We look after potted tomato plants in schools, offices and small greenhouses, and we build and repair our own equipment with hand tools. Watering and picking take up most of our rounds. We need a small mobile robot with an arm that drives between the pots, waters them, looks at the fruit and picks it.

It has to work with what we already own:
- **Notebook computer:** it runs the robot and rides on it. It measures 340 x 240 x 32 mm, weighs 2.3 kg and takes 19.2 V nominal at up to 3 A.
- **Charging docks:** each has a hollow front for a round body of 335 mm diameter. Two sprung studs (24 V, 4 A) stand 76 mm apart, 82 mm from that body's centre toward the dock, and work 9 mm above the floor.
- **Ceiling beacons:** our receiver, 50 mm square, must look straight up at them.

Visitors walk past. One push must cut every drive, and releasing the button must not restart anything. The robot must notice steps and obstacles. Its own water must not reach its electrics.

| Need | Target |
|---|---|
| Robots a year | 6 |
| Parts and materials, without notebook | USD 3,500 at most |
| Width, arm pointing ahead | 420 mm at most |
| Mass with notebook and water | 10 kg at most |
| Speed on a level floor | 0.4 m/s at least |
| Floor edges to cross | 3 mm |
| Fruit | 20 to 35 mm, up to 25 g |
| Pull on a 30 mm fruit, squeezed by 2 N at most | 4 N at least |
| Reach past the base's edge, 250 mm up | 350 mm ahead, 300 mm to either side |
| Picking height, 200 mm ahead of the base | up to 550 mm |
| Water | 400 ml, at 5 ml/s |
| Running time | 2 h |
| Receiver's view clear of fixed parts | 25 degrees off vertical |
| Air | 5 to 40 °C, damp |

**Design reasoning**

**What a tomato asks of the robot**

The fruit weighs almost nothing; the hand that finds and holds it does not. I allow 0.37 kg for hand and camera, 0.15 kg for the forearm and 0.1 kg for the upper arm. For an arm working ahead or to the side, the worst case is level and fully stretched. The base has two: the empty robot with its arm stretched ahead, and the loaded one, about 8.6 kg, meeting a 3 mm edge.

**A round base that must not bridge on its casters**

The dock fixes a 335 mm round body. Two driven wheels on its middle line let it turn on the spot. With a rear caster alone, the stretched arm would tip the empty robot forward: about 2.4 N m ahead of the axle against 0.9 behind. With a front caster alone, the notebook would tip it backward. So there are two.

Two rigid casters would bridge. When one climbs an edge, the wheels hang on their drop springs at about 12 N each. At a friction of 0.8 that gives 19 N of pull, while the rear roller, under at least 25 N, needs 22 N or more (25 N x tan 41°). The front caster is therefore sprung, with 5 mm of rise. About 50 N then stays on the tyres, good for 40 N.

Each wheel has a brushed motor, a 3:1 belt and a 25:1 planetary reducer. 11,000 rpm becomes 147 rpm, or 0.50 m/s on 65 mm wheels. Peak torque of 0.8 N m gives 25 N at each tyre. A motor in line with the reducer would save the belt, but its 38 mm body would reach to 48 mm from the middle plane, through the wall of the cargo well. The belt folds it back beside the reducer. Beyond the reducer, a 686 bearing carries the shaft next to the wheel.

Four downward sensors look for steps, switches report a dropped wheel, and the sprung bumper moves 4 mm.

**Turning the arm without bending a servo shaft**

The arm must serve both sides while the base stands still between pots, so it gets a turntable with 180 degrees of travel. Hanging the table on its servo's shaft is the cheap way, but the stretched arm would tilt that shaft with about 1.8 N m. Instead, four small ball bearings roll under the table on a 50 mm radius, and a 6805 bearing centres it and holds it down. That pull is about 40 N (1.8 N m, less 0.4 from the weight of table and arm, over the 35 mm to the front rollers). The horn floats on its spline and passes torque alone. At half its stall torque the servo swings the stretched arm a quarter turn in about 1.3 s, friction aside.

**Carrying the hand at full reach**

Links of 159 and 120 mm and 216 mm to the grip point give 495 mm from the shoulder. Industrial joint drives with brakes would hold the arm without power, but five of them don't fit the cost aim. Hobby servos do; I load them for good with no more than half their stall torque.

| Joint | Needed | Half of stall |
|---|---|---|
| Wrist | 0.36 N m | 0.45 |
| Elbow | 0.84 N m | 1.18 |
| Shoulder | 1.8 N m, less 1.1 from springs | 1.2 |

The wrist's servo type would be overloaded at the elbow, so that joint gets a stronger one in the same case size. The shoulder would be overloaded without its two tension springs, which pull about 22 N each on a 25 mm lever. Opposite each of these three horns a flanged bearing supports the link's other side.

The links are 1.52 mm 5052 sheet, cut and folded. Cranks, idler links and fingers are 2.28 mm, because a stalled wrist can press one fingertip with 5.2 N (0.9 N m plus the hand's 0.31, over 232 mm).

**Pulling fruit without squashing it**

Two meshed gears turn mirrored 50 mm cranks, and idler links keep the fingers parallel. The tips open from 0 to 67 mm. On a 30 mm fruit the servo gives 2.2 N per finger at half stall (0.175 N m over twice 39 mm).

Flat pads at 1.5 N and a friction of 0.6 hold only 1.8 N, too little to pick. Each tip therefore has a rubber layer with a 16 x 32 mm window, whose rim lies behind the fruit. I estimate 5 N of pull. A film sensor under one tip's lining measures the squeeze. Even at half stall the servo exceeds the 2 N allowed, so the firmware, still to be written, has to limit it by this sensor.

**Water above, electronics below**

The 500 ml bottle stands on the frame's foot plate and passes through the deck. A printed guard boxes in the pump, drains it into a tray under the bottle, and empties that past the plate's edge. A check valve that opens at 0.1 bar, a metre of water, stops siphoning. The 1.5 mm jet passes about 12 ml/s at 0.5 bar (0.7 x 1.77 mm² x 10 m/s).

The notebook stands in a rack behind the axle, against the arm's weight. The receiver sits beside the turntable, 127 mm ahead of the notebook.

**One pack, and a stop that stays stopped**

One 19.2 V, 130 Wh pack feeds everything, so there is one thing to charge. The stop cuts the drives' current and also drops a relay, which pulls in again only on a separate reset button. The notebook stays on.

Servo leads run outside the links with loops at the joints, and those from elbow, wrist and gripper slide through the deck. The hose loops beside the base and climbs the arm to one finger.

**Six a year: nothing to tool**

A USD 6,000 mould would add USD 1,000 to each of a year's robots. Chassis, covers and wheel arms are therefore printed in PA12 with walls of mostly 3 mm, and 4 mm in the shell that carries the frame. Two large prints don't shrink alike, so the shell's bosses sit in slots that point at the centre.

The frame is 5 mm acetal, laser-cut, with tabs and captive nuts. A folded aluminium frame would add bending and anodising. Posts, hubs, bushes and rollers are turned or cut from bar. Servos, motors, reducers, bearings, pump, camera and connectors are bought.

**Building and opening it**

Wheel modules and casters go into the chassis first, then boards, shell and bumper. The frame follows with pack, guard and pump, then the deck with its turntable. Power leads are plugged in through an opening in the rack's floor before its gasketed hatch is screwed down. Servos are centred before the arm goes on. In service the bottle lifts out once its hose is unscrewed by hand, and the bumper comes off after two screws and a plug.

**Check against the brief**

- **Volume:** met; no piece needs a mould or die of its own.
- **Cost:** not costed. Hobby servos, printed covers and cut sheet serve it. A priced parts list has to be set against the USD 3,500 before release.
- **Width:** met, about 360 mm over the hose loops.
- **Mass:** met by estimate, 8.6 kg.
- **Speed:** 0.50 m/s unloaded; loaded, to be tested.
- **3 mm edge:** 40 N of grip against 22; to be tested.
- **Fruit:** size met, 0 to 67 mm. The 25 g is met on the estimated masses with the arm level ahead or to the side. It is missed for a long hold stretched out while leaning back: there the springs hardly help, and the shoulder needs about 1.4 N m against 1.2. The controller only passes through that pose and never holds the arm there, even empty.
- **Pull:** about 5 N estimated, drawn along the hand; to be tested. Missed for an upward pull with a level hand: there the stalled wrist gives about 2.7 N (0.9 N m less the hand's 0.31, over 216 mm). The controller therefore draws fruit only along the hand.
- **Reach:** met, 397 mm ahead and 349 mm to the side.
- **Height:** met, about 650 mm.
- **Water:** 500 ml, met; flow to be tested with the pump.
- **Running time:** the pack allows 65 W over 2 h; to be tested. With the notebook at its full 58 W it is missed: 7 W remain, and holding the stretched arm alone takes about 24 W (4 A at 6 V). A larger pack has to be worked out, within the 1.4 kg still free, with room for it in the frame and a charging time limit to suit. The model that follows doesn't have it yet; this pack, the servo controller's firmware, the measuring of the arm's force on a finger and the other points left open here hold up the release.
- **Receiver:** met, 30 degrees. The moving arm still shades part of its view, so it leans forward for a fix.
- **Air:** to be tested. With every drive stalled for good in 45 °C air, I estimate a 6 V converter at 127 °C, just past its 125 °C working limit. A thermal switch on each therefore opens at 110 °C and drops the drives' relay, which then waits for the reset. Against the damp, a coating for the boards has still to be specified.
- **Notebook and dock:** the rack slot is 44 x 262 mm, and the contacts match the studs (76 mm apart, 82 mm ahead of the centre, 9 mm up). The notebook's feed follows the pack, from 21 V downward, less a diode. Whether the notebook takes that whole range isn't shown; if not, its branch needs a converter.
- **Steps, obstacles and stray water:** sensors and guard are fitted; to be tested. Missed behind: no step sensor or bumper faces backward, though the robot backs off its dock and a visitor can step behind it. Rear ones have to be added.
- **Stop:** the circuit needs the reset. The servo controller's firmware also waits for a new command. It is still to be written, with the arm's limits named here.

Weak spots that stay open: the arm has no brakes and sags after a stop, or when a hot converter drops the relay. It can come down on a visitor's fingers, where bare sheet would press with an edge of 1.2 to 1.5 mm. Rubber therefore covers the forearm's lower edges, 2 mm thick, and hangs 4 mm below those of the finger pads. The lower edges of the wrist bracket and the upper arm stay bare. The arm's force has to be measured at all of these. Where it could hurt, the edge needs padding or the joint a brake, and whether you can live with the sag is still to be asked. Leaning far back, it meets the notebook or the bottle before the shoulder's travel ends, so the controller limits it. It also ends the elbow's bend at 90 degrees, as the folded arm's fingers would meet the turntable at about 93. The gripper's gears can bind if their centres fall close, and are set by hand in the screws' play. The wheel bearings are bonded into printed seats, so their shafts have to centre them.

design.py (build123d, millimetres) builds the pieces and their assembly, and ends with product, the parts list, where each made piece names the folder of its shop programs. Its other words: bodies: what moves as one, the first standing still; joins: how the copies of a body hold; joints: a tree, each at 0 in the pose drawn; holds_by: the pair that keeps a setting, or hand, or load; loose: taken away before the rest moves; lifted: off the floor for this move; stops: copies that meet at the end of a range; loops: pins that close a linkage; couples: gears, screws, belts and cables; followers: pushed along until they touch; rolls: how it runs on the floor; springs: their two ends; cables: drawn only; order: each copy with the way it comes from, and how far; show: about six seconds of the product at work; along: threaded on before the wire is fixed; limbs: a latch, tab or flap that bends as part of its piece; carries: the load of its use; yearly: how many are made in a year; spec: the ratings, loads, sizes and flows of such a product; drives: what moves each axis; tools: tool points with their payload; unit: two parts of one bought reducer or screw. Part 1 of 5:

FILE: design.py
"""Plant-tending mobile arm robot: a round two-wheel base, an acetal frame with a notebook rack, and a
four-axis servo arm with gripper, camera and watering hose. It faces -x; its left side is -y."""

import functools
import math
from contextlib import contextmanager

from build123d import *


# ---------------------------------------------------------------- sizes: base
BUMPER_R, SHELL_R, NOSE_R, LID_R = 167.5, 165, 155, 95
WALL, SHELL_WALL = 3, 4  # the top shell carries the frame
BUMPER_Z, FLOOR_Z, SEAM_Z, TOP_Z = 11, 15, 38, 76
INSIDE_Z = FLOOR_Z + WALL
CROWN_R, CROWN_DROP, RIM_R = 120, 6, 8
BUMPER_LEAN, SHELL_LEAN = 4, 2  # how far the skirts lean in toward the top
LEDGE_DROP = 4.5  # the shell's nose lies this far under the lid's top
BUMP_TRAVEL, BUMP_STOP_X, BUMP_STOP_Y, BUMP_STOP_Z = 4, -157, (-12, 12), (21, 36)  # a knock ends on a solid pad
BUMPER_END = [(-36, 93), (-5, 168)]  # the line on which the bumper ends, seen from above
BUMPER_CHAMFER = [(-42, BUMPER_Z), (-5, 31)]
SIDE_GAP_X = 5
SIDE_GAP_Y = 143  # the wall over that gap ends here inside the shell, where it is still 2 thick
TAILGATE_X = 138
TAILGATE_LAND = 1  # its front edge is blunted this wide, as a knife edge doesn't print
WELL_X, WELL_Y = -15, 62  # cargo well
DRAINS, DRAIN_D, JACK_WAY = [(x, y) for x in (2, 90) for y in (-36, 36)], 5, (86, 58)  # in the well's floor and right wall
SHELL_SCREWS = [(x, s * y) for x, y in ((-108, 38), (62, 135), (118, 88)) for s in (-1, 1)]
TAILGATE_SCREWS = [(150, -30), (150, 30)]
SOCKET_D, SHRINK_SLOT = 8.8, 1.2  # sockets of the covers' bosses; the shell's are slots, as two prints don't shrink alike
PAYLOAD_MOUNTS = [(x, y) for x in (17, 87) for y in (-109, 109)]  # 6-32 UNC inserts
UNC6_D, UNC6_PITCH, INSERT_D, INSERT_L = 3.5, 0.794, 4.8, 7
PRESS = 0.03  # knurls and sprung ribs bite about 0.2 a side; they are drawn with this much
TAP_PILOT, TAP_CLEAR, SMALL_PILOT, SMALL_CLEAR = 2.4, 3.4, 1.8, 2.6  # for 2.9 and 2.2 tapping screws
BUTTON_X, BUTTON_PITCH, BUTTON_D, KEYPAD_Z, KEYPAD_SCREW_Y = -62, 20, 13, 67, 28
KEY_TONGUE, KEYPAD_T, KEY_GAP, BUTTON_H = 20, 2, 0.7, 5
KEYPAD_SCREWS = [(KEY_TONGUE, -KEYPAD_SCREW_Y), (KEY_TONGUE, KEYPAD_SCREW_Y)]
RECEIVER_X, RECEIVER_Z = -134, 74.5
RECEIVER_NECK, RECEIVER_NECK_L, RECEIVER_WAY, RECEIVER_WAY_Z = 8, 7, 16, 50  # M8 x 1, and its channel in the shell's nose
GUIDE_X, GUIDE_Y, GUIDE_D = -122, 62, 6  # bumper guides
BUMP_SPRING_X, BUMP_SPRING_Z = (-149, -128), 28
BUMP_SENSOR = (-101, 84, 25.5)
CLIFF_R, CLIFF_ANGLES, CLIFF_Z = 143, (-50, -15, 15, 50), INSIDE_Z
WALL_SENSOR_ANGLE, WALL_SENSOR_Z = -44, 50
EYE_EAR, EYE_EAR_Z = 13, 6  # reflective sensor: its ear's hole and underside
CONTACT_X, CONTACT_Y, CONTACT_D, CONTACT_H = -82, 38, 14, 6
SOCKET_ANGLES, SOCKET_THREADS, SOCKET_Z, SOCKET_WALL = (58, 47), (12, 8), 52, 4  # serial and charging sockets on the right side
DSUB_Z, DSUB_PITCH, JACK_POST_H, JACK_POST_L = 45, 47, 5, 10  # DB-25 socket with screw locks

# ---------------------------------------------------------------- sizes: wheel modules and casters
TRACK, WHEEL_D, RIM_D, WHEEL_W = 258, 65, 56, 16
AXLE, MOTOR, PIVOT = (0, WHEEL_D / 2), (-49.7, 38), (-73, 27)  # (x, z); the belt is taut at 50 between axle and motor
HOOK, PEG, PEG_D, PEG_SPAN, TAIL_ROOT = (-66, 63), (28, 58), 6, (104, 116), (3, 54)
ARM_IN, ARM_OUT, MOTOR_OUT = 86, 118, 127.5  # distances from the middle plane
WHEEL_IN = (TRACK - WHEEL_W) / 2
DROP, PLUNGE = 15, 1.4  # swing of a wheel arm, and how far it then presses its switch
REDUCER_D, REDUCER_L, REDUCER_PCD, REDUCER_RATIO = 28, 26, 21, 25
SHAFT_D, SHAFT_FLAT, SHAFT_END, INPUT_D, INPUT_FLAT = 6, 2.5, 133, 4, 1.5
MOTOR_D, MOTOR_L, MOTOR_SHAFT, MOTOR_HOLES = 27.7, 38, 2.3, 16  # RS-385 can
MOTOR_GRIP, PULLEY_HUB_D, FLANGE_D, FLANGE_T = 2.25, 16, 12, 0.5  # the grip is a press on the motor shaft's knurl
BELT_PITCH, BELT_W, BELT_BACK, PITCH_LINE, TOOTH_D, TOOTH_H = 2, 4, 0.63, 0.254, 1.1, 0.75  # toothed belt 2GT
BELT_AT, MOTOR_TEETH, REDUCER_TEETH, PULLEY_W, PULLEY_HUB, TAKE_UP = 80.5, 16, 48, 6, 6, 0.5
WHEEL_HUB_D, WHEEL_HUB_Z, WHEEL_PILOT_D, WHEEL_PILOT_L, WHEEL_PCD, WHEEL_SCREW_Z = 25, (0.5, 10), 12, 2.5, 18, 13.5
WHEEL_NOSE_D, HUB_SET_D, HUB_SET_L = 8.2, 4, 10  # the nose meets the bearing's inner ring alone
COVER_IN, COVER_PILOT_D, COVER_PILOT_L = 68.5, 5.6, 1
COVER_PLAY, COVER_CLEAR = 0.8, 3.6  # room round each pilot, and the screws' holes to ISO 273 coarse
COVER_SCREWS = [(-25, 54), (-37, 19.5), (-63, 51.5)]
ENCODER_D, ENCODER_AT, ENCODER_SLOTS, ENCODER_REACH, ENCODER_ANGLE = 24, 132, 8, 20, 57
SPRING_Y, SPRING_POST_X, HOOK_PLATE = 95, 42, 4
PIN_D, LUG_IN, LUG_OUT, PRINT_PLAY = 4, 78, 126, 0.3
WHEEL_SEAT, WHEEL_SEAT_L = 13 + PRINT_PLAY, 5  # bearing 686 is bonded in its seat, where the shaft centres it
GROOVE_D, GROOVE_W, CLIP_GAP, PIN_END = 3.2, 0.65, 0.4, 2  # for E-clips DIN 6799 3.2
CASTER_X, TRAIL, ROLLER_D, ROLLER_W, ROLLER_BORE = (-124, 118), 9, 24, 12, 3.1
FORK_TOP, FORK_W, STEM_D, STEM_FOOT, STEM_BOSS_D, STEM_BOSS_Z = 34, 18, 5, 25, 12, 57
DOME_D, CASTER_RISE, CASTER_DROP = 46, 5, 1  # the front caster is sprung, so that the weight stays on the wheels
SPRING_DOME_D, SPRING_WASHER, SPRING_GROOVE, CASTER_SPRING_L = 32, (15, 1.2), (10.8, 14.2), 14
SPRING_FOOT_Z, STEM_CLIP_Z = FORK_TOP + SPRING_WASHER[1], STEM_BOSS_Z + CLIP_GAP

# ---------------------------------------------------------------- sizes: frame
PANEL = 5
PLATE_Z, DECK_Z = TOP_Z + PANEL, 181  # upper faces
PANEL_H = DECK_Z - PANEL - PLATE_Z
PLATE_X, PLATE_Y, TONGUE = (-13, 144), 123, (-88, 33, 101)
DECK_FRONT, DECK_REAR, DECK_Y, DECK_WAIST = -136, 146, 148, 113
SLOT_X, SLOT_Y = (87, 131), 131  # takes a notebook 240 wide and 32 thick
PANEL_Y, PANEL_FOOT_X, PANEL_HEAD_X = 96, -2, -23
WALL_X = SLOT_X[0] - PANEL
TAB, PLAY = 14, 0.4
FOOT_NUTS, FOOT_TABS, HEAD_NUTS, HEAD_TABS, WALL_NUTS = (10, 48), (29,), (-8, 48), (20,), (-60, 60)
FINGER_JOINTS = (22, 74)  # heights of the cross wall's tabs
NUT_DEPTH, LOCKNUT_H = 6, 4
HOSE_WINDOW = (57, 76, 56)  # both sides and the top; it is open below for the drip tray's spout
PLATE_BAY = (-2, -30)  # depth and near end of the bay in the foot plate's front, where the leads go down
HATCH_X, HATCH_Y, HATCH_SCREW_Y, HATCH_INSERT = (93, 130), 67, 57.5, (4.6, 5.7)  # the opening over the power board's sockets
HATCH_LAP, PILLAR_D, GASKET_T, GASKET_SQUEEZED = 5, 8.4, 4, 2.8
HATCH_Z = PLATE_Z + GASKET_SQUEEZED
RACK_POSTS, POST_D = [(138, -100), (138, 100)], 9.5
BOTTLE, BOTTLE_D, BOTTLE_H = (37, -59), 70, 166.5
PORT_ANGLE, PORT_Z, PORT_D, PORT_L, PORT_THREAD = -54, 11, 9, 6, 6.35  # 1/4-28 UNF; it lifts out through the deck's notch
PACK, PACK_AT, STRAP_W, STRAP_T = (72, 104, 52), (44, 36), 20, 1.5
PACK_PLUG, PACK_PLUG_AT = (15, 11, 6), (18, 10)  # either half of the connector that lies on the pack
PACK_PAD = (18, 24, 2)  # foam keeps that connector and the cross wall's nut off the cells
PUMP_Y, PUMP_Z, PUMP_HOLES = 12, 161, 30
PUMP_FACE, PUMP_INLET, PUMP_OUTLET, VALVE_THREAD, VALVE_L = -28, (-6, 6), (6, 6), 5, 14  # M5
GUARD_T, GUARD_Y, KERB_H, SHIELD_X = 1.5, -20, 5, 26  # splash guard
SPOUT_Y, DRIP_LIP = -PLATE_Y - 5, 3  # its spout overhangs the foot plate
ALCOVE_X, ALCOVE_Y, ALCOVE_Z, ALCOVE_FALL = 50, 44.5, 142, 2.5  # its box round the pump
MAIN_SWITCH, FUSE_AT, NOTEBOOK_SOCKET = (12, 70), (62, 72), (39, 72)  # in the far panel (x, height)
STOP_THREAD, STOP_HEAD_D, STOP_TRAVEL, STOP_TABS = 22, 30, 4, (7, 8)
RESET_THREAD, RESET_TRAVEL, RESET_TABS = 8, 1, 3
STOP_BOX, STOP_BOX_AT, STOP_BOX_WALL, STOP_BOX_FACE = (58, 40, 34), (52, 37), 2.5, 4  # outside the far panel (x, height), under the deck and behind the arm's sweep
STOP_X, RESET_X, STOP_BOX_HOLES, STOP_WINDOW = -9, 16, (48, 30), (38, 16)  # from the box's middle
LOCALISER = (-40, 86)  # beside the turntable, where the notebook stays 30 degrees off its axis
HUB, CONVERTERS = (74, 20), [(68, 148), (68, 167)]
HUB_SIZE, HUB_HOLES, PORT_PITCH, USB_SHELL, USB_PLUG_L = (24, 42, 20), 20, 12, (4.5, 12, 9), 28  # USB type A, on edge
HOSE_D, BARB_D, BARB_L, HOSE_BORE, CLAMP_W = 6.3, 4.8, 8, 3, 4

# ---------------------------------------------------------------- sizes: boards
BOARD_T, BOARD_CORNER, STANDOFF_H = 1.6, 2, 8
STEM_WINDOW, STEM_LEDGE = 17, 22  # the power board lies round the rear caster's boss, on a ledge
BOARDS = {  # centre and underside, size, screw holes
    "Base board": ((-64, 0, 42), (72, 124), (62, 114)),
    "Power board": ((79, 0, 42), (110, 104), (100, 94)),
    "Servo board": ((-46, 66, PLATE_Z + STANDOFF_H), (76, 58), (68, 50)),
}
PLUGS = {  # where each lead plugs in, from the board's centre
    "Base board": {"bay": (20, 10), "serial": (29, 27), "wall": (-29, 43), "receiver": (-29, -8),
                   **{f"{name} {lead}": (x, s * y) for name, s in (("left", -1), ("right", 1)) for lead, x, y in (
                       ("motor", 19, 54), ("encoder", 6, 54), ("outer cliff", -6, 54), ("bump", -18, 54), ("inner cliff", -29, 24), ("drop", 29, 40))}},
    "Power board": {"pack": (41, -28), "thermistor": (21, -48), "main": (22, -26), "notebook": (48, -14), "stop": (24.5, 2), "latch": (15, -10),
                    "servo": (22, 41), "pump": (36, 44), "signal": (44, 24), "base": (7, -12), "charge": (-46, -32)},
    "Servo board": {"serial": (32, 12), "signal": (16, 23), "force": (-31, 10),
                    **{name: (x, -16) for name, x in (("shoulder", -26), ("turntable", -18.5), ("spare 1", -14.5), ("spare 2", -10.5), ("supply", 0),
                                                      ("spare 3", 10.5), ("gripper", 14.5), ("wrist", 18.5), ("elbow", 26))}},
}

# ---------------------------------------------------------------- sizes: arm (x forward along each link, y to the left, z up)
T, BEND_R = 1.52, 1.6  # 1.6 mm sheet in the nearest stock gauge
M3_CLEAR, M3_SINK, HORN_WAY = 3.4, 6.8, 6
TURN_X, HOUSING, HOUSING_R, HOUSING_H, HOUSING_LIP, LID_T = -60, 104, 5, 24.5, 14, 3.04
VENT_D, VENT_PITCH, BAND_PEGS = 9.5, 25.4, (-30, 30)
SERVO_ASIDE, LEAD_NOTCH = 14, (6, 7)  # the turntable servo is lowered this far aside, its lead in a notch, and then slid home
CORNER = HOUSING / 2 - T - HOUSING_R
LID_Z, DISC_Z = DECK_Z + HOUSING_H, DECK_Z + 40
LID_TOP = LID_Z + LID_T
CENTRE_BORE, CENTRE_D, CENTRE_W, CENTRE_SHOULDER = 25, 37, 7, 28.5  # bearing 6805 centres the turntable and holds it down
SEAT_D, SEAT_LIP, SEAT_WINDOW, SEAT_PCD, CLAMP_GAP = 52, 2, 34, 45, 0.2
DISC_D, DISC_GAP, DISC_BOLT_R = 134, 6, 61
TRACK_R, TRACK_ROLLER_D, TRACK_ROLLER_W = 50, 10, 4  # four bearings 623 under the lower disc
ROLLER_FOOT, ROLLER_BRACKET_W, ROLLER_FEET = 16, 16, [(-11.5, -4), (-11.5, 4)]
SHOULDER_X, SHOULDER_RISE = 10, 23
UPPER_L, FORE_L = 159, 120
UPPER_RISE, ELBOW_BEND, WRIST_BEND = 110, 67, 103
UPPER_Y, FORE_Y, WRIST_FAR_Y = 40, 26, 20.5  # inner faces of the cheeks
UPPER_R, UPPER_END_R = 14, 17
BRACE_X, BRACE_SCREW_X, SPRING_ROD_X = (80, 111), 87, 105
BRACE_NOTCH_DEPTH, BRACE_NOTCH_W, BRACE_NOTCH_R = 7, 24, 3  # the balance springs swing into it as the arm leans back
ANCHOR, ROD_D, BALANCE_Y, HOOK_SEAT_D, HOOK_SEAT_W = (-26, 32), 6.3, 5, 4.5, 2  # balance springs
BRACKET_X, BRACKET_TOE, BRACKET_SCREWS = (-60, 26), -5, [(x, y) for x in (-52, 18) for y in (-15, 5)]
FORE_TAIL, FORE_WEB_END, FORE_TOP, FORE_BOTTOM, FORE_END_R = -40, 70, 18.5, -16, 14
IDLER_D, IDLER_W, IDLER_FLANGE = 8, 4, 0.9  # flanged bearing F693
IDLER_SEAT, CLINCH_D = 8.03, 4.2  # the bearings are bonded in, as thin sheet holds no press fit
NUT_PLATE = (7, 17, 3.42)


class Servo:
    """Sizes of a hobby servo; heights are measured down from the face of its horn."""

    def __init__(self, length, width, nose, ears, holes, top, ear_top, ear_bottom, bottom, horn_d, horn_pcd, horn_t):
        self.length, self.width, self.nose, self.ears, self.hole_pitch = length, width, nose, ears, holes
        self.horn_d, self.horn_pcd, self.horn_t = horn_d, horn_pcd, horn_t
        self.top, self.ear_top, self.ear_bottom, self.bottom = top, ear_top, ear_bottom, bottom
        self.middle = nose - length / 2
        self.holes = [(self.middle + i * holes[0] / 2, j * holes[1] / 2) for i in (-1, 1) for j in (-1, 1)]
        self.horn_holes = [(horn_pcd / 2 * i, horn_pcd / 2 * j) for i, j in ((1, 0), (-1, 0), (0, 1), (0, -1))]


STANDARD = Servo(40, 20, 10, 54, (48, 10), 6.5, 14, 16.5, 43.5, 20, 14, 3)  # with an aluminium horn
LARGE = Servo(66, 30, 16, 84, (75, 18), 9, 19.5, 23, 63, 38, 18, 6)  # with a nylon horn
ROLLER_AXLE_Z = DISC_Z - LID_TOP - TRACK_ROLLER_D / 2  # over the lid
TABLE_Z = DISC_Z + 2 * T + DISC_GAP
SHOULDER_Z = TABLE_Z + SHOULDER_RISE
SHOULDER_NEAR_Y = UPPER_Y - LARGE.ear_bottom
WRIST_NEAR_Y = FORE_Y - STANDARD.ear_bottom

# ---------------------------------------------------------------- sizes: hand
PALM_Z, PALM_X, PALM_Y, PALM_SCREWS = 24, (-25, 10, 84), 33, [(-18, -6), (-1, -6)]
WRIST_X = (-39.5, -25, 7, 19.5)  # back, both ends of the web, front
MODULE, TEETH, GEAR_W, BACKLASH = 1, 28, 5, 0.15
GEAR_AT, IDLER_AT = (50, MODULE * TEETH / 2), (76, 5.5)
CRANK_L, CRANK_ANGLE, CRANK_RANGE, LINK_W = 50, 29, (19, 89), 10
LINK_T, LINK_BEND_R = 2.28, 2.4  # cranks, links and fingers bear the wrist's stall on one fingertip
JOURNAL_D, JOURNAL_PLAY, JOURNAL_L, COLLAR_D, COLLAR_T = 5, 0.06, LINK_T + 0.2, 8, 0.9
GEAR_TOP = PALM_Z + T - STANDARD.ear_top
CRANK_Z = GEAR_TOP - GEAR_W - LINK_T
FINGER_Z = CRANK_Z + LINK_T + 0.1 + COLLAR_T
LINK_Z = FINGER_Z + LINK_T + COLLAR_T + 0.1
PAD_ROOT, PAD_TOE, PAD_KNEE, PAD_TIP, PAD_Z = (127, 20.7), 6, 72, 33, (-17, 38)
PAD_T, PAD_CORNER, FOAM_T = 1.21, 3, 4
PAD_EDGE, FORE_EDGE = (3, 8), (1, 3)  # rubber edging under the arm, which can sag on to a finger: thickness and height beside the sheet
RUBBER_T, CUP = 2, (16, 32)  # the fruit sits in a window of the tips' rubber
CAP_X, CAP_W = (57, 71), 16
PAD_SCREWS, PAD_SCREW_Z, FLANGE_L, FLANGE_TOP = (13, 58), 20.5, 67, 28.5
WEB_W, TAPER_X, RELIEF = 11.5, 30, 2.5  # a finger's flat web runs out from its pivots to its flange
CLIP_X, CLIP_Z, CLIP_REACH, FORE_CLIP = (29, 64), -5.5, 8, (66, 2)
CLIP_EYE, CLIP_T = 5.2, 1.6
LEAD_CLIP_D, LEAD_CLIP_X, LEAD_CLIP_Y = 8, (-32, 33), -4  # on the forearm's back
NOZZLE_L, NOZZLE_BARB, NOZZLE_BORE, NOZZLE_JET, JET_L = 30, 8, 3, 1.5, 8
CAMERA_X, CAMERA_Z, CAMERA_D = 106, 62, 58
GRIP_POINT = (216, 0, sum(PAD_Z) / 2)
DOCK_X, DOCK_W, DOCK_H, DOCK_JACK = -192, 192, 78, (10, -92, 16)
DOCK_SEAM_X, DOCK_FOOT_Z, DOCK_SCREWS, DOCK_LAMPS, DOCK_PINHOLE = 6, 5, (52, 54), (-37, -52), (0, -84, 37)
DOCK_BACK, DOCK_FOOT = (-21, 76, 69), 4  # its flat back (x, half width, height), and how far its foot stands out

ADD, CUT, KEEP = Mode.ADD, Mode.SUBTRACT, Mode.INTERSECT


# ---------------------------------------------------------------- features
class Block(BasePartObject):
    """A box between two x, two y and two z."""

    def __init__(self, x, y, z, mode=ADD):
        low, high = Vector(*map(min, (x, y, z))), Vector(*map(max, (x, y, z)))
        super().__init__(Solid.make_box(*(high - low), Plane(low)), mode=mode)


class Rod(BasePartObject):
    """A cylinder along z between two heights; lead widens the mouth at z1 by a chamfer."""

    def __init__(self, d, z0, z1, mode=ADD, lead=0):
        solid = Solid.make_cylinder(d / 2, abs(z1 - z0), Plane.XY.offset(min(z0, z1)))
        if lead:
            way = math.copysign(1, z1 - z0)
            solid = solid.fuse(Solid.make_cone(d / 2, d / 2 + lead, lead, Plane((0, 0, z1 - way * lead), z_dir=(0, 0, way))))
        super().__init__(solid, mode=mode)


class Turned(BasePartObject):
    """A body of revolution about z, from (radius, z) corners."""

    def __init__(self, *corners, mode=ADD):
        super().__init__(Solid.revolve(Face(Wire.make_polygon([(r, 0, z) for r, z in corners])), 360, Axis.Z), mode=mode)


class Hull(BaseSketchObject):
    """The outline that a string takes round circles (x, y, r), given counter-clockwise."""

    def __init__(self, *circles, mode=ADD):
        pairs = list(zip(circles, circles[1:] + circles[:1]))
        turns = [math.degrees(math.atan2(b[1] - a[1], b[0] - a[0]) - math.acos((a[2] - b[2]) / math.dist(a[:2], b[:2]))) for a, b in pairs]
        edges = []
        for (a, b), before, turn in zip(pairs, turns[-1:] + turns, turns):
            rim = lambda circle, angle: Vector(circle[:2]) + Vector(polar(circle[2], angle))
            edges += [Edge.make_three_point_arc(rim(a, before), rim(a, before + (turn - before) % 360 / 2), rim(a, turn)), Edge.make_line(rim(a, turn), rim(b, turn))]
        super().__init__(Face(Wire(edges)), mode=mode)


class Outline(BaseSketchObject):
    """A polygon of corners (x, y) or (x, y, radius)."""

    def __init__(self, *corners, mode=ADD):
        area = sum(a[0] * b[1] - b[0] * a[1] for a, b in zip(corners, corners[1:] + corners[:1]))
        face = Face(Wire.make_polygon([c[:2] for c in (corners if area > 0 else corners[::-1])]))
        for x, y, radius in (c for c in corners if len(c) == 3):
            face = face.fillet_2d(radius, [face.vertices().sort_by_distance((x, y, 0))[0]])
        super().__init__(face, mode=mode)


def polar(r, angle):
    return r * math.cos(math.radians(angle)), r * math.sin(math.radians(angle))


def on(x, y, z, axis=(0, 0, 1), across=None):
    """A place whose z is axis and whose x is across."""
    return Location(Plane((x, y, z), x_dir=across or ((0, 1, 0) if abs(axis[0]) > 0.5 else (1, 0, 0)), z_dir=axis))


def grid(x, y, centre=(0, 0)):
    return [(centre[0] + i * x / 2, centre[1] + j * y / 2) for i in (-1, 1) for j in (-1, 1)]


def both_sides(half):
    """Corners of a symmetric outline, from those on one side of the x axis."""
    return [*half, *((c[0], -c[1], *c[2:]) for c in reversed(half))]


def folded(corners, radius=BEND_R, t=T):
    """Section of a sheet whose outer face runs counter-clockwise through the corners."""
    outer = [Vector(c) for c in corners]
    lefts = [(b - a).normalized().rotate(Axis.Z, 90) for a, b in zip(outer, outer[1:])]
    inner = [p + (a + b) * (t / (1 + a.dot(b))) for p, a, b in zip(outer, lefts[:1] + lefts, lefts + lefts[-1:])]
    bent = lambda line, r: [(p.X, p.Y) if k in (0, len(line) - 1) else (p.X, p.Y, r) for k, p in enumerate(line)]
    with BuildSketch() as section:
        Outline(*bent(outer, radius + t), *bent(inner, radius)[::-1])
    return section.sketch


def mirrored(part, plane):
    with BuildPart() as other:
        mirror(part, about=plane)
    return other.part


X, Y, UP, DOWN = (1, 0, 0), (0, 1, 0), (0, 0, 1), (0, 0, -1)
NEG_X, NEG_Y = (-1, 0, 0), (0, -1, 0)
SIDES = {"left": -1, "right": 1}
CLIFF_PLACES = [Rot(0, 0, 180 + a) * Pos(CLIFF_R, 0, CLIFF_Z) * Rot(0, 0, 90 if (a > 0) == (abs(a) < 30) else -90) for a in CLIFF_ANGLES]
WALL_SENSOR_PLACE = Rot(0, 0, 180 + WALL_SENSOR_ANGLE) * on(NOSE_R - SHELL_WALL - 2, 0, WALL_SENSOR_Z, NEG_X, Y)
SOCKET_PLACES = [Rot(0, 0, a) * on(SHELL_R - 2, 0, SOCKET_Z, X) for a in SOCKET_ANGLES]
HATCH_SCREWS = [(sum(HATCH_X) / 2, s * HATCH_SCREW_Y) for s in SIDES.values()]
PEG_DROPPED = Vector(PIVOT) + (Vector(PEG) - Vector(PIVOT)).rotate(Axis.Z, -DROP)
STOP_Z = PEG_DROPPED.Y - PEG_D / 2
ENCODER_SCREW = tuple(Vector(MOTOR) + Vector(polar(ENCODER_REACH, ENCODER_ANGLE)))[:2]
SWING = Vector(polar(CRANK_L, CRANK_ANGLE))
CRANK_END, IDLER_END = Vector(GEAR_AT) + SWING, Vector(IDLER_AT) + SWING


def board_screws(name):
    centre, _, holes = BOARDS[name]
    return grid(*holes, centre)


# ---------------------------------------------------------------- base
@functools.cache
def dome(radius, bottom, inset=0.0, drop=0.0):
    """The crowned drum of the base: inset gives the room inside a wall, drop lowers the crown."""
    lean, foot = {BUMPER_R: (BUMPER_LEAN, BUMPER_Z), SHELL_R: (SHELL_LEAN, SEAM_Z), NOSE_R: (2, SEAM_Z)}[radius]
    top, r = TOP_Z - drop - inset, radius - lean - inset
    flare = lean * (top - CROWN_DROP - bottom) / (top - CROWN_DROP - foot)
    with BuildPart() as drum:
        with BuildSketch(Plane.XZ) as half:
            with BuildLine():
                Polyline((CROWN_R, top), (0, top), (0, bottom), (r + flare, bottom), (r, top - CROWN_DROP))
                TangentArc((CROWN_R, top), (r, top - CROWN_DROP), tangent=(1, 0))
            make_face()
            fillet(half.vertices().sort_by_distance((r, top - CROWN_DROP, 0))[0], RIM_R - inset)
        revolve(axis=Axis.Z)
    return drum.part


def behind_bumper(gap):
    """All that lies behind the bumper's ends, moved back by gap."""
    (x0, y0), (x1, y1) = BUMPER_END
    with BuildPart() as room:
        with BuildSketch():
            Outline(*both_sides([(x0 + gap - 4, y0 - 10), (x1 + gap, y1), (200, y1)]))
        extrude(amount=TOP_Z + 10)
    return room.part


def shell_body(inset):
    with BuildPart() as body:
        add(dome(SHELL_R, SEAM_Z - inset, inset))
        add(behind_bumper(BUMP_TRAVEL + 1 + inset), mode=KEEP)
        for s in SIDES.values():
            Block((-20, SIDE_GAP_X + inset), (s * SIDE_GAP_Y, s * 200), (0, TOP_Z - 14 + inset), CUT)
        add(dome(NOSE_R, SEAM_Z - inset, inset, LEDGE_DROP))
        Rod(2 * (LID_R - inset), SEAM_Z, TOP_Z - inset)
    return body.part


def chassis_body(inset):
    with BuildPart() as body:
        for radius, front in ((SHELL_R, SIDE_GAP_X + inset), (NOSE_R, -200)):
            with BuildSketch(Plane.XZ):
                Outline((0, FLOOR_Z + inset), (radius - inset, FLOOR_Z + inset, 5 - inset), (radius - inset, SEAM_Z + inset), (0, SEAM_Z + inset))
            revolve(axis=Axis.Z)
            Block((front, 200), (-200, 200), (0, TOP_Z), KEEP)
    return body.part


def spigots(screws):
    """Bosses that hang from a cover and enter the chassis' sockets."""
    with BuildPart() as bosses:
        with Locations(*screws):
            Turned((0, SEAM_Z - 1.5), (3.5, SEAM_Z - 1.5), (4, SEAM_Z - 1), (4, TOP_Z), (0, TOP_Z))
            Rod(TAP_PILOT, SEAM_Z + 12, SEAM_Z - 1.5, CUT, lead=0.4)
    return bosses.part


@functools.cache
def make_chassis():
    """Floor and lower wall, with wheel openings, caster domes, cargo well and all seats."""
    with BuildPart() as chassis:
        # ribs and the cargo well, with the window for the bay socket and ways for the leads
        for x in (52, 84, 112):
            Block((x - WALL / 2, x + WALL / 2), (-SHELL_R, SHELL_R), (INSIDE_Z, INSIDE_Z + 8))
        for y in (-18, 18):
            Block((-100, WELL_X - 1), (y - WALL / 2, y + WALL / 2), (INSIDE_Z, INSIDE_Z + 8))
        Rod(2 * SHELL_R - WALL, FLOOR_Z, TOP_Z, KEEP)
        well = Block((WELL_X - WALL, TAILGATE_X - 1), (-WELL_Y - WALL, WELL_Y + WALL), (INSIDE_Z, TOP_Z), Mode.PRIVATE)
        add(well & dome(SHELL_R, FLOOR_Z, SHELL_WALL + 0.5))
        Block((WELL_X, TAILGATE_X), (-WELL_Y, WELL_Y), (INSIDE_Z, TOP_Z), CUT)
        add(chassis_body(0) - chassis_body(WALL))
        Block((BUMP_STOP_X, CASTER_X[0] - 24), BUMP_STOP_Y, BUMP_STOP_Z)
        with Locations(on(JACK_WAY[0], WELL_Y, JACK_WAY[1], Y)):
            Rod(12, -1, 5, CUT)
        with Locations(*DRAINS):
            Rod(DRAIN_D, FLOOR_Z, INSIDE_Z, CUT)
        for x, y in HATCH_SCREWS:
            Block((x - WALL / 2, x + WALL / 2), (y, math.copysign(WELL_Y + 1, y)), (INSIDE_Z, TOP_Z - 10))
        with Locations(*HATCH_SCREWS):
            Rod(PILLAR_D, INSIDE_Z, HATCH_Z)
            Rod(HATCH_INSERT[0] - PRESS, HATCH_Z - HATCH_INSERT[1] - 2, HATCH_Z, CUT)
        with Locations(on(WELL_X, 0, DSUB_Z, X)):
            Block((-20, 20), (-5.5, 5.5), (-5, 1), CUT)
            with Locations((-DSUB_PITCH / 2, 0), (DSUB_PITCH / 2, 0)):
                Rod(M3_CLEAR, -WALL, 0, CUT)
            with Locations((-44, -17), (44, -17)):
                Rod(12, -5, 1, CUT)
        # caster domes; the front one has room for its fork to rise, and a groove for the spring
        ceiling, spring_seat = SPRING_FOOT_Z + CASTER_RISE, SPRING_FOOT_Z + CASTER_SPRING_L
        with Locations((CASTER_X[0], 0)):
            Rod(SPRING_DOME_D + 2 * WALL, FORK_TOP, ceiling + WALL)
            Rod(SPRING_GROOVE[1] + 5, FORK_TOP, spring_seat + WALL)
        with Locations((CASTER_X[1], 0)):
            Rod(STEM_LEDGE, FORK_TOP, BOARDS["Power board"][0][2])
        for x, top in zip(CASTER_X, (STEM_CLIP_Z - CASTER_DROP, STEM_BOSS_Z)):
            with Locations((x, 0)):
                Rod(DOME_D + 2 * WALL, FLOOR_Z, FORK_TOP + 1 + WALL)
                Rod(STEM_BOSS_D, FORK_TOP, top)
                Rod(DOME_D, FLOOR_Z, FORK_TOP + 1, CUT)
                Rod(STEM_D + PRINT_PLAY, top, FORK_TOP + 1, CUT, lead=0.4)
        with Locations((CASTER_X[0], 0)):
            inner, outer = (d / 2 for d in SPRING_GROOVE)
            Rod(SPRING_DOME_D, FORK_TOP, ceiling, CUT)
            Rod(STEM_D + PRINT_PLAY, spring_seat, ceiling, CUT, lead=0.4)
            Turned((inner, ceiling), (outer, ceiling), (outer, spring_seat), (inner, spring_seat), mode=CUT)
        # sockets for the covers' bosses; the shell's six are slots that point at the middle, and so centre it whatever it has shrunk
        with Locations(*SHELL_SCREWS, *TAILGATE_SCREWS):
            Rod(12.5, FLOOR_Z, SEAM_Z)
            Rod(7.5, FLOOR_Z, SEAM_Z - 4.5, CUT)
        with Locations(*TAILGATE_SCREWS):
            Rod(SOCKET_D, SEAM_Z - 1.5, SEAM_Z, CUT, lead=0.4)
            Rod(TAP_CLEAR, FLOOR_Z, SEAM_Z, CUT)
        for width, depth, taper in ((SOCKET_D + 0.8, 0.4, 45), (SOCKET_D, 1.5, 0), (TAP_CLEAR, 4.5, 0)):  # lead-in, socket, screw's way
            with BuildSketch(Plane.XY.offset(SEAM_Z)):
                for x, y in SHELL_SCREWS:
                    with Locations((x, y)):
                        SlotCenterToCenter(SHRINK_SLOT, width, rotation=math.degrees(math.atan2(y, x)))
            extrude(amount=-depth, taper=taper, mode=CUT)
        for name in ("Base board", "Power board"):
            top = BOARDS[name][0][2]
            with Locations(*board_screws(name)):
                Rod(7, INSIDE_Z, top)
                Rod(TAP_PILOT, max(top - 10, FLOOR_Z), top, CUT, lead=0.3)
        with Locations(*CLIFF_PLACES):
            Block((-7, 7), (-3, 3), (-WALL, 0), CUT)
            with Locations((EYE_EAR, 0)):
                Rod(6, 0, EYE_EAR_Z)
                Rod(SMALL_PILOT, 0, EYE_EAR_Z, CUT)
        for s in SIDES.values():
            # wheel opening, pivot lugs, spring post, lower stop with the drop switch's pocket
            with BuildSketch(Plane.XY.offset(FLOOR_Z)):
                Outline(*[(x, s * y) for x, y in ((-65, 67.5), (24, 67.5), (24, 119), (38, 119), (38, 139), (-36, 139), (-36, 130), (-65, 130),
                                                  (-65, ARM_OUT + PRINT_PLAY), (-75, ARM_OUT + PRINT_PLAY), (-75, ARM_IN - PRINT_PLAY), (-65, ARM_IN - PRINT_PLAY))])
            extrude(amount=WALL, mode=CUT)
            for y in (LUG_IN, ARM_OUT + PRINT_PLAY):
                with BuildSketch(Plane.XZ.offset(-s * y)):
                    Outline((PIVOT[0] - 8, INSIDE_Z), (PIVOT[0] + 5, INSIDE_Z), (PIVOT[0] + 5, PIVOT[1] + 5, 4), (PIVOT[0] - 5, PIVOT[1] + 5, 4))
                extrude(amount=-s * (ARM_IN - PRINT_PLAY - LUG_IN))
            with Locations(on(PIVOT[0], 0, PIVOT[1], (0, s, 0))):
                Rod(PIN_D + PRINT_PLAY, LUG_OUT, LUG_IN, CUT, lead=0.4)
            with BuildSketch(Plane.XZ.offset(-s * SPRING_Y)):
                Outline((SPRING_POST_X - 3, INSIDE_Z), (SPRING_POST_X + 22, INSIDE_Z), (SPRING_POST_X + 6, HOOK[1] + 4, 2), (SPRING_POST_X - 3, HOOK[1] + 4, 2))
                with Locations((SPRING_POST_X + 1, HOOK[1])):
                    Circle(1.5, mode=CUT)
            extrude(amount=HOOK_PLATE / 2, both=True)
            Block((PEG_DROPPED.X - 9, PEG_DROPPED.X + 9), (s * (PEG_SPAN[0] - 1), s * (PEG_SPAN[1] + 2.5)), (INSIDE_Z, STOP_Z))
            Block((PEG_DROPPED.X - 6.6, PEG_DROPPED.X + 6.6), (s * (PEG_SPAN[1] - 6), s * (PEG_SPAN[1] + 0.2)), (STOP_Z - 8, STOP_Z), CUT)
            Block((PEG_DROPPED.X, PEG_DROPPED.X + 10), (s * (PEG_SPAN[1] - 4.6), s * (PEG_SPAN[1] - 1.2)), (STOP_Z - 6, STOP_Z), CUT)
            # bumper guide boss, spring pocket, flag window, sensor pedestal, charging contact
            with Locations((GUIDE_X, s * GUIDE_Y)):
                Rod(8, INSIDE_Z, INSIDE_Z + 8)
                Rod(TAP_PILOT, INSIDE_Z + 7, FLOOR_Z, CUT, lead=0.3)
            with Locations(on(0, s * GUIDE_Y, BUMP_SPRING_Z, X)):
                Rod(13, -139, BUMP_SPRING_X[1] + 2.5)
                Rod(10, -150, BUMP_SPRING_X[1], CUT)
            x, y, z = BUMP_SENSOR
            Block((-140, -120), (s * (y - 4), s * (y + 4)), (z + 3, z + 8), CUT)
            with Locations((x, s * y)):
                Block((-10, 3.5), (-3.5, 3.5), (INSIDE_Z, z))
                Rod(SMALL_PILOT, z - 6, z, CUT)
            with Locations((CONTACT_X, s * CONTACT_Y)):
                Rod(M3_CLEAR, FLOOR_Z, INSIDE_Z, CUT)
    return chassis.part


@functools.cache
def make_top_shell():
    with BuildPart() as shell:
        add(spigots(SHELL_SCREWS))
        for s in SIDES.values():  # upper stops of the wheel arms
            Block((PEG[0] - 5, PEG[0] + 5), (s * PEG_SPAN[0], s * PEG_SPAN[1]), (PEG[1] + PEG_D / 2, TOP_Z))
        add(shell_body(1.5), mode=KEEP)
        add(shell_body(0) - shell_body(SHELL_WALL))
        Block((TAILGATE_X, 200), (-200, 200), (0, 100), CUT)
        Block((WELL_X, 200), (-WELL_Y, WELL_Y), (TOP_Z - 10, 100), CUT)
        with Locations(*PAYLOAD_MOUNTS):
            Rod(11, TOP_Z - INSERT_L - 4, TOP_Z)
            Rod(INSERT_D - PRESS, TOP_Z - INSERT_L - 2, TOP_Z, CUT)
        with Locations(*[(BUTTON_X, k * BUTTON_PITCH) for k in (-1, 0, 1)]):
            Rod(BUTTON_D + 1.2, TOP_Z, TOP_Z - SHELL_WALL, CUT, lead=0.5)
        with Locations(*[(BUTTON_X + x, y) for x, y in KEYPAD_SCREWS]):
            Rod(7, KEYPAD_Z, TOP_Z - 1)
            Rod(SMALL_PILOT, KEYPAD_Z, KEYPAD_Z + 6, CUT)
        with BuildSketch(Plane.XY.offset(RECEIVER_WAY_Z)):  # open in front, so that the bumper comes off with its receiver
            with Locations((-NOSE_R, 0)):
                SlotCenterToCenter(2 * (NOSE_R + RECEIVER_X + BUMP_TRAVEL), RECEIVER_WAY)
        extrude(amount=TOP_Z - RECEIVER_WAY_Z, mode=CUT)
        with Locations(WALL_SENSOR_PLACE):
            Block((-10, EYE_EAR + 3), (-5, 5), (-2.5, 0))
            Block((-7, 7), (-3, 3), (-7, 0), CUT)
            with Locations((EYE_EAR, 0)):
                Rod(6, 0, EYE_EAR_Z)
                Rod(SMALL_PILOT, 0, EYE_EAR_Z, CUT)
        for place, d in zip(SOCKET_PLACES, SOCKET_THREADS):
            with Locations(place):
                Rod(d + 7, -SOCKET_WALL, -0.5)
                Rod(d + 4, 0, 3, CUT)
                Rod(d + 0.3, -6, 0, CUT, lead=0.3)
    return shell.part


def make_tailgate():
    with BuildPart() as gate:
        add(dome(SHELL_R, SEAM_Z))
        Block((TAILGATE_X + 0.5 + TAILGATE_LAND, 200), (-200, 200), (0, 100), KEEP)
        extrude(gate.faces().sort_by(Axis.X)[0], amount=TAILGATE_LAND)
        add(dome(SHELL_R, SEAM_Z - 1, WALL) & Solid.make_box(60, 200, 100, Plane((TAILGATE_X + 2.5, -100, 0))), mode=CUT)
        add(spigots(TAILGATE_SCREWS) & dome(SHELL_R, FLOOR_Z, 1))
    return gate.part


@functools.cache
def make_bumper():
    """Half ring over the nose. Two slotted tongues guide it, two flags enter the bump sensors."""
    with BuildPart() as bumper:
        for s in SIDES.values():
            with BuildSketch(Plane.XY.offset(BUMPER_Z)):
                Outline((-170, s * (GUIDE_Y - 8)), (GUIDE_X + 8, s * (GUIDE_Y - 8), 5), (GUIDE_X + 8, s * (GUIDE_Y + 8), 5), (-170, s * (GUIDE_Y + 8)))
                with Locations((GUIDE_X - (BUMP_TRAVEL + 1) / 2, s * GUIDE_Y)):
                    SlotOverall(GUIDE_D + BUMP_TRAVEL + 1, GUIDE_D + 0.8, mode=CUT)
            extrude(amount=FLOOR_Z - BUMPER_Z - PRINT_PLAY)
            with Locations(on(0, s * GUIDE_Y, BUMP_SPRING_Z, X)):
                Rod(9, -170, BUMP_SPRING_X[0])
                Rod(5, -170, BUMP_SPRING_X[0] + 5)
            x, y, z = BUMP_SENSOR
            Block((-170, x - 13), (s * (y - 2.5), s * (y + 2.5)), (z + 4.6, z + 6.4))
        Block((-170, BUMP_STOP_X - BUMP_TRAVEL), BUMP_STOP_Y, BUMP_STOP_Z)
        add(dome(BUMPER_R, BUMPER_Z, 1, 0.5), mode=KEEP)
        add(dome(BUMPER_R, BUMPER_Z, 0, 0.5) - dome(BUMPER_R, 0, WALL, 0.5))
        add(behind_bumper(0), mode=CUT)
        Rod(2 * (LID_R + BUMP_TRAVEL + 0.6), SEAM_Z, 100, CUT)
        with BuildSketch(Plane.XZ):
            Outline(*BUMPER_CHAMFER, (10, BUMPER_CHAMFER[1][1]), (10, BUMPER_Z))
        extrude(amount=200, both=True, mode=CUT)
        with Locations((RECEIVER_X, 0)):
            Rod(19, RECEIVER_Z - 2.5, RECEIVER_Z)
            Rod(19, RECEIVER_Z, TOP_Z, CUT)
            Rod(RECEIVER_WAY, TOP_Z - 10, RECEIVER_Z - 2.5, CUT)  # seat of the nut
            Rod(RECEIVER_NECK + PRINT_PLAY, TOP_Z - 10, RECEIVER_Z, CUT, lead=0.4)
        with Locations(WALL_SENSOR_PLACE):
            Block((-9, 9), (-4, 4), (-20, -8), CUT)
    return bumper.part


def make_keypad():
    """Three caps on springy tongues; their stems stand over the base board's switches."""
    with BuildPart() as keypad:
        with BuildSketch(Plane.XY.offset(-KEYPAD_T)):
            with Locations((KEY_TONGUE, 0)):
                SlotCenterToCenter(2 * KEYPAD_SCREW_Y, 9, rotation=90)
            with Locations(*KEYPAD_SCREWS):
                Circle(SMALL_CLEAR / 2, mode=CUT)
        extrude(amount=KEYPAD_T)
        top, foot = TOP_Z + 1.5 - KEYPAD_Z, BOARDS["Base board"][0][2] + BOARD_T + BUTTON_H + KEY_GAP - KEYPAD_Z
        with GridLocations(1, BUTTON_PITCH, 1, 3):
            Block((0, KEY_TONGUE), (-2, 2), (-1, 0))
            Turned((0, foot), (2, foot), (2, top - 6), (BUTTON_D / 2, top - 5), (BUTTON_D / 2, top - 0.8), (BUTTON_D / 2 - 1.5, top), (0, top))
    return keypad.part


def bush(journal_d, journal_l, collar_d, collar_l, bore=3.2):
    """A collar on z = 0 with its journal above."""
    r, top = journal_d / 2, collar_l + journal_l
    with BuildPart() as part:
        Turned((bore / 2, 0), (collar_d / 2, 0), (collar_d / 2, collar_l), (r, collar_l), (r, top - 0.3), (r - 0.3, top), (bore / 2, top))
    return part.part


def make_bumper_bush():
    return bush(GUIDE_D, FLOOR_Z - BUMPER_Z + 0.2, 11, 1)


def make_charging_contact():
    with BuildPart() as contact:
        Turned((1.5, 0), (CONTACT_D / 2 - 1, 0), (CONTACT_D / 2, 1), (CONTACT_D / 2, CONTACT_H), (1.5, CONTACT_H))
    return contact.part

# ---------------------------------------------------------------- wheel module (x back, y up, z outward)
@functools.cache
def make_left_wheel_arm():
    with BuildPart() as arm:
        with BuildSketch(Plane.XY.offset(ARM_IN)):
            Hull((*AXLE, 19), (*MOTOR, 17), (*PIVOT, 6))
            with Locations(*COVER_SCREWS):
                Circle(4.2)
        extrude(amount=ARM_OUT - ARM_IN)
        with BuildSketch(Plane.XY.offset(ARM_OUT)):
            Hull((*MOTOR, 16.3), (*ENCODER_SCREW, 3.5))
        extrude(amount=MOTOR_OUT - ARM_OUT)
        with BuildSketch(Plane.XY.offset(SPRING_Y)):  # horn for the spring
            Hull((*HOOK, 3.5), (MOTOR[0] - 12, MOTOR[1] + 8, 6))
            with Locations(HOOK):
                Circle(1.5, mode=CUT)
        extrude(amount=HOOK_PLATE / 2, both=True)
        with BuildSketch(Plane.XY.offset(PEG_SPAN[0])):  # tail that meets both stops
            Hull((*PEG, PEG_D / 2), (*TAIL_ROOT, 5))
            Hull((*TAIL_ROOT, 5), (AXLE[0] - 10, AXLE[1] + 13, 5))
        extrude(amount=PEG_SPAN[1] - PEG_SPAN[0])
        with Locations(AXLE):
            Rod(REDUCER_D + PRINT_PLAY, ARM_IN + REDUCER_L, ARM_IN, CUT, lead=0.5)
            Rod(10.5, ARM_IN, ARM_OUT, CUT)
            Rod(WHEEL_SEAT, ARM_OUT - WHEEL_SEAT_L, ARM_OUT, CUT, lead=0.3)
            with PolarLocations(REDUCER_PCD / 2, 3, 90):
                Rod(M3_CLEAR, ARM_IN + REDUCER_L, ARM_OUT, CUT)
        # the motor slides in slots to tension the belt
        with BuildSketch(Plane.XY.offset(ARM_IN + WALL)):
            with Locations(MOTOR):
                SlotCenterToCenter(2 * TAKE_UP, MOTOR_D + 0.4)
        extrude(amount=MOTOR_OUT - ARM_IN - WALL, mode=CUT)
        chamfer(arm.faces().sort_by(Axis.Z)[-1].inner_wires().edges(), 0.5)
        with BuildSketch(Plane.XY.offset(ARM_IN)):
            with Locations(MOTOR):
                SlotCenterToCenter(2 * TAKE_UP, 10.3)
                with GridLocations(1, MOTOR_HOLES, 1, 2):
                    SlotCenterToCenter(2 * TAKE_UP, 2.9)
        extrude(amount=WALL, mode=CUT)
        with Locations(PIVOT):
            Rod(PIN_D + PRINT_PLAY, ARM_OUT, ARM_IN, CUT, lead=0.4)
        with Locations(*COVER_SCREWS):
            Rod(COVER_PILOT_D + COVER_PLAY, ARM_IN, ARM_IN + COVER_PILOT_L + PRINT_PLAY, CUT)
            Rod(TAP_PILOT, ARM_IN + 9, ARM_IN + COVER_PILOT_L + PRINT_PLAY, CUT, lead=0.3)
        with Locations(ENCODER_SCREW):
            Rod(SMALL_PILOT, MOTOR_OUT - 6, MOTOR_OUT, CUT)
    return arm.part


def make_right_wheel_arm():
    return mirrored(make_left_wheel_arm(), Plane.XY)


@functools.cache
def make_left_belt_cover():
    with BuildPart() as cover:
        with BuildSketch(Plane.XY.offset(COVER_IN)):
            Hull((*AXLE, 19), (*MOTOR, 15.5))
        extrude(amount=ARM_IN - COVER_IN)
        chamfer(cover.edges().group_by(Axis.Z)[0], 1)
        with BuildSketch(Plane.XY.offset(COVER_IN + 2)):
            Hull((*AXLE, 17.2), (*MOTOR, 13.5))
        extrude(amount=ARM_IN - COVER_IN, mode=CUT)
        with Locations(*COVER_SCREWS):
            Rod(8.4, COVER_IN, ARM_IN)
            Rod(COVER_PILOT_D, ARM_IN, ARM_IN + COVER_PILOT_L)
            Rod(6.2, COVER_IN, ARM_IN - WALL, CUT)
            Rod(COVER_CLEAR, COVER_IN, ARM_IN + COVER_PILOT_L, CUT)
    return cover.part


def make_right_belt_cover():
    return mirrored(make_left_belt_cover(), Plane.XY)


def make_encoder_disc():
    with BuildPart() as disc:
        with BuildSketch():
            Circle(ENCODER_D / 2)
            Circle(MOTOR_GRIP / 2, mode=CUT)
            with PolarLocations(ENCODER_D / 2 - 4, ENCODER_SLOTS):
                SlotOverall(4, 2.5, mode=CUT)
        extrude(amount=2)
    return disc.part


WHEEL_BOLTS = [polar(WHEEL_PCD / 2, a) for a in (30, 150, 270)]


def make_wheel_hub():
    """Its set screw bears on the shaft's flat, and the wheel is bolted to its face."""
    (back, face), nose, r, pilot = WHEEL_HUB_Z, ARM_OUT - WHEEL_IN, WHEEL_HUB_D / 2, WHEEL_PILOT_D / 2
    end = face + WHEEL_PILOT_L
    with BuildPart() as hub:
        Turned((0, nose), (WHEEL_NOSE_D / 2, nose), (WHEEL_NOSE_D / 2, back), (r, back), (r, face), (pilot, face), (pilot, end - 0.5), (pilot - 0.5, end), (0, end))
        Rod(SHAFT_D, end, nose, CUT, lead=0.3)
        with Locations(*WHEEL_BOLTS):
            Rod(3, back, face, CUT)  # M3
        with Locations(on(0, 0, (back + face) / 2, Y)):
            Rod(HUB_SET_D, 0, r, CUT)  # M4
    return hub.part


def make_wheel():
    face, boss, web = WHEEL_HUB_Z[1], WHEEL_HUB_D / 2 + 0.5, SHAFT_END - WHEEL_IN
    with BuildPart() as wheel:
        Turned((0, face), (boss, face), (boss, web), (RIM_D / 2 - WALL, web), (RIM_D / 2 - WALL, 0), (RIM_D / 2 + 1.5, 0),
               (RIM_D / 2 + 1.5, 1), (RIM_D / 2, 1), (RIM_D / 2, WHEEL_W - 0.5), (RIM_D / 2 - 0.5, WHEEL_W), (0, WHEEL_W))
        with PolarLocations(0, 6):
            Block((boss + 0.5, RIM_D / 2 - 1), (-1, 1), (3, web))
        Rod(WHEEL_PILOT_D + PRINT_PLAY, face + WHEEL_PILOT_L + 0.5, face, CUT, lead=0.3)
        with Locations(*WHEEL_BOLTS):
            Rod(M3_CLEAR, face, WHEEL_W, CUT)
            Rod(6.2, WHEEL_SCREW_Z, WHEEL_W, CUT)
    return wheel.part


def make_tyre():
    with BuildPart() as tyre:
        with BuildSketch():
            Circle(WHEEL_D / 2)
            Circle(RIM_D / 2, mode=CUT)
            with PolarLocations(WHEEL_D / 2, 24, 7.5):
                Circle(1.3, mode=CUT)
        extrude(amount=WHEEL_W - 1)
    return tyre.part


def make_caster_fork():
    with BuildPart() as fork:
        with BuildSketch(Plane.XZ):
            Hull((TRAIL, ROLLER_D / 2, 5), (8, FORK_TOP - 3, 3), (-6, FORK_TOP - 3, 3))
            with Locations((TRAIL, ROLLER_D / 2)):
                Circle((3 - PRESS) / 2, mode=CUT)
        extrude(amount=FORK_W / 2, both=True)
        Block((-20, 20), (-ROLLER_W / 2 - 0.3, ROLLER_W / 2 + 0.3), (0, STEM_FOOT), CUT)
        Rod(STEM_D - 0.08, STEM_FOOT, FORK_TOP, CUT, lead=0.3)
    return fork.part


def make_caster_roller():
    r, w = ROLLER_D / 2, ROLLER_W / 2
    with BuildPart() as roller:
        Turned((ROLLER_BORE / 2, -w), (r - 2, -w), (r, 2 - w), (r, w - 2), (r - 2, w), (ROLLER_BORE / 2, w))
    return roller.part


CLIP_END = CLIP_GAP + GROOVE_W + PIN_END  # how far a pin stands out to take its clip
STEM_L, PIN_L = STEM_BOSS_Z - STEM_FOOT + CLIP_END, LUG_OUT - LUG_IN + 2 * CLIP_END


def grooved_pin(d, length, grooves):
    with BuildPart() as pin:
        Rod(d, 0, length)
        chamfer(pin.edges().filter_by(GeomType.CIRCLE), 0.3)
        for z in grooves:
            Turned((GROOVE_D / 2, z), (d, z), (d, z + GROOVE_W), (GROOVE_D / 2, z + GROOVE_W), mode=CUT)
    return pin.part


def make_caster_stem():
    """Its foot is knurled where it is pressed into the fork."""
    return grooved_pin(STEM_D, STEM_L, [STEM_L - PIN_END - GROOVE_W])


def make_pivot_pin():
    return grooved_pin(PIN_D, PIN_L, [PIN_END, PIN_L - PIN_END - GROOVE_W])


# ---------------------------------------------------------------- frame
PANEL_MID = PANEL_Y + PANEL / 2
FOOT_SCREWS = [(x, s * PANEL_MID) for x in FOOT_NUTS for s in (-1, 1)] + [(WALL_X + PANEL / 2, y) for y in WALL_NUTS]
HEAD_SCREWS = [(x, s * PANEL_MID) for x in HEAD_NUTS for s in (-1, 1)]
HOUSING_POSTS = grid(2 * CORNER, 2 * CORNER, (TURN_X, 0))
LOCALISER_SCREWS = [(LOCALISER[0] + k * 18, LOCALISER[1] - k * 18) for k in (-1, 1)]
HUB_SCREWS = [(HUB[0], HUB[1] + k * HUB_HOLES / 2) for k in (-1, 1)]
TURN_SERVO_SCREWS = [(TURN_X - x, y) for x, y in STANDARD.holes]
PLATE_SCREWS = FOOT_SCREWS + RACK_POSTS + board_screws("Servo board")
DECK_SCREWS = HEAD_SCREWS + RACK_POSTS + HOUSING_POSTS + LOCALISER_SCREWS + HUB_SCREWS + TURN_SERVO_SCREWS
PEG_HOLES, PEG_HOLE_D, PAYLOAD_HOLE_D = [(TURN_X + x, s * (HOUSING - T) / 2) for x in BAND_PEGS for s in (-1, 1)], 4, 4


def nut_slot():
    """T-slot for an M3 screw and locknut, running in along +y from an edge."""
    with BuildSketch() as slot:
        with Locations((0, 6.5)):
            Rectangle(M3_CLEAR, 15)
        with Locations((0, NUT_DEPTH + (LOCKNUT_H + PLAY) / 2)):
            Rectangle(5.8, LOCKNUT_H + PLAY)
    return slot.sketch


def hatch_outline(grow):
    with BuildSketch() as outline:
        with Locations((sum(HATCH_X) / 2, 0)):
            RectangleRounded(HATCH_X[1] - HATCH_X[0] + 2 * grow, 2 * (HATCH_Y + grow), 4 + grow)
    return outline.sketch


def make_hatch():
    """Laps over the opening in the rack's floor, and keeps the notebook's foot dry. Two pillars of the chassis set its gasket's squeeze."""
    with BuildPart() as hatch:
        extrude(hatch_outline(HATCH_LAP), PANEL)
        with Locations(*[(x, y, PANEL) for x, y in HATCH_SCREWS]):
            CounterSinkHole(M3_CLEAR / 2, M3_SINK / 2, PANEL, 90)
    return hatch.part


def make_hatch_gasket():
    """A frame of soft closed-cell foam, with two ears that fit over the pillars."""
    with BuildPart() as gasket:
        with BuildSketch():
            add(hatch_outline(HATCH_LAP))
            add(hatch_outline(0), mode=CUT)
            with Locations(*[(x, y + math.copysign(3, y)) for x, y in HATCH_SCREWS]):
                RectangleRounded(PILLAR_D + 8, PILLAR_D + 14, 3)
            with Locations(*HATCH_SCREWS):
                Circle(PILLAR_D / 2, mode=CUT)
        extrude(amount=GASKET_T)
    return gasket.part


def make_foot_plate():
    (front, rear), (tongue_x, tongue_in, tongue_out), (bay_x, bay_y) = PLATE_X, TONGUE, PLATE_BAY
    with BuildPart() as plate:
        with BuildSketch():
            Outline((front, -PLATE_Y, 2), (rear, -PLATE_Y, 4), (rear, PLATE_Y, 4), (front, PLATE_Y, 2), (front, tongue_out, 3), (tongue_x, tongue_out, 4),
                    (tongue_x, tongue_in, 4), (bay_x, tongue_in, 3), (bay_x, bay_y, 3), (front, bay_y, 2))  # the tongue carries the servo board
            add(hatch_outline(0), mode=CUT)
            with Locations(*PAYLOAD_MOUNTS):
                Circle(PAYLOAD_HOLE_D / 2, mode=CUT)
            with Locations(*[(x, s * PANEL_MID) for x in FOOT_TABS for s in (-1, 1)]):
                Rectangle(TAB + PLAY, PANEL + PLAY, mode=CUT)
            with Locations(*[(PACK_AT[0] + k * (PACK[0] / 2 + 2.4), PACK_AT[1]) for k in (-1, 1)]):  # strap slots
                RectangleRounded(5, STRAP_W + 2, 1, mode=CUT)
        extrude(amount=PANEL)
        with Locations(*[on(x, y, 0, DOWN) for x, y in PLATE_SCREWS]):
            CounterSinkHole(M3_CLEAR / 2, M3_SINK / 2, PANEL, 90)
    return plate.part


def make_deck():
    with BuildPart() as deck:
        with BuildSketch():
            Outline(*both_sides([(DECK_FRONT, DECK_WAIST, 82), (5, DECK_WAIST, 120), (68, DECK_Y, 20), (DECK_REAR, DECK_Y, 3)]))
            with Locations((sum(SLOT_X) / 2, 0)):
                RectangleRounded(SLOT_X[1] - SLOT_X[0], 2 * SLOT_Y, 2, mode=CUT)
            with Locations(BOTTLE):
                Circle(BOTTLE_D / 2 + 0.5, mode=CUT)
                with PolarLocations(BOTTLE_D / 2, 1, PORT_ANGLE):
                    RectangleRounded(2 * PORT_L + 2, PORT_D + 2, 1, mode=CUT)
            with Locations((TURN_X - STANDARD.middle, SERVO_ASIDE / 2)):  # the turntable servo hangs through
                RectangleRounded(STANDARD.length + 0.5, STANDARD.width + 1 + SERVO_ASIDE, 1, mode=CUT)
            with Locations((TURN_X - STANDARD.middle + STANDARD.length / 2, SERVO_ASIDE)):  # way for its fixed lead
                RectangleRounded(2 * LEAD_NOTCH[0], LEAD_NOTCH[1], 1, mode=CUT)
            with Locations((12, 38)):  # way for the data leads
                SlotOverall(30, 14, rotation=90, mode=CUT)
            with Locations(*DECK_SCREWS):
                Circle(M3_CLEAR / 2, mode=CUT)
            with Locations(*PEG_HOLES):
                Circle(PEG_HOLE_D / 2, mode=CUT)
            with Locations(*[(x, s * PANEL_MID) for x in HEAD_TABS for s in (-1, 1)]):
                Rectangle(TAB + PLAY, PANEL + PLAY, mode=CUT)
        extrude(amount=PANEL)
    return deck.part
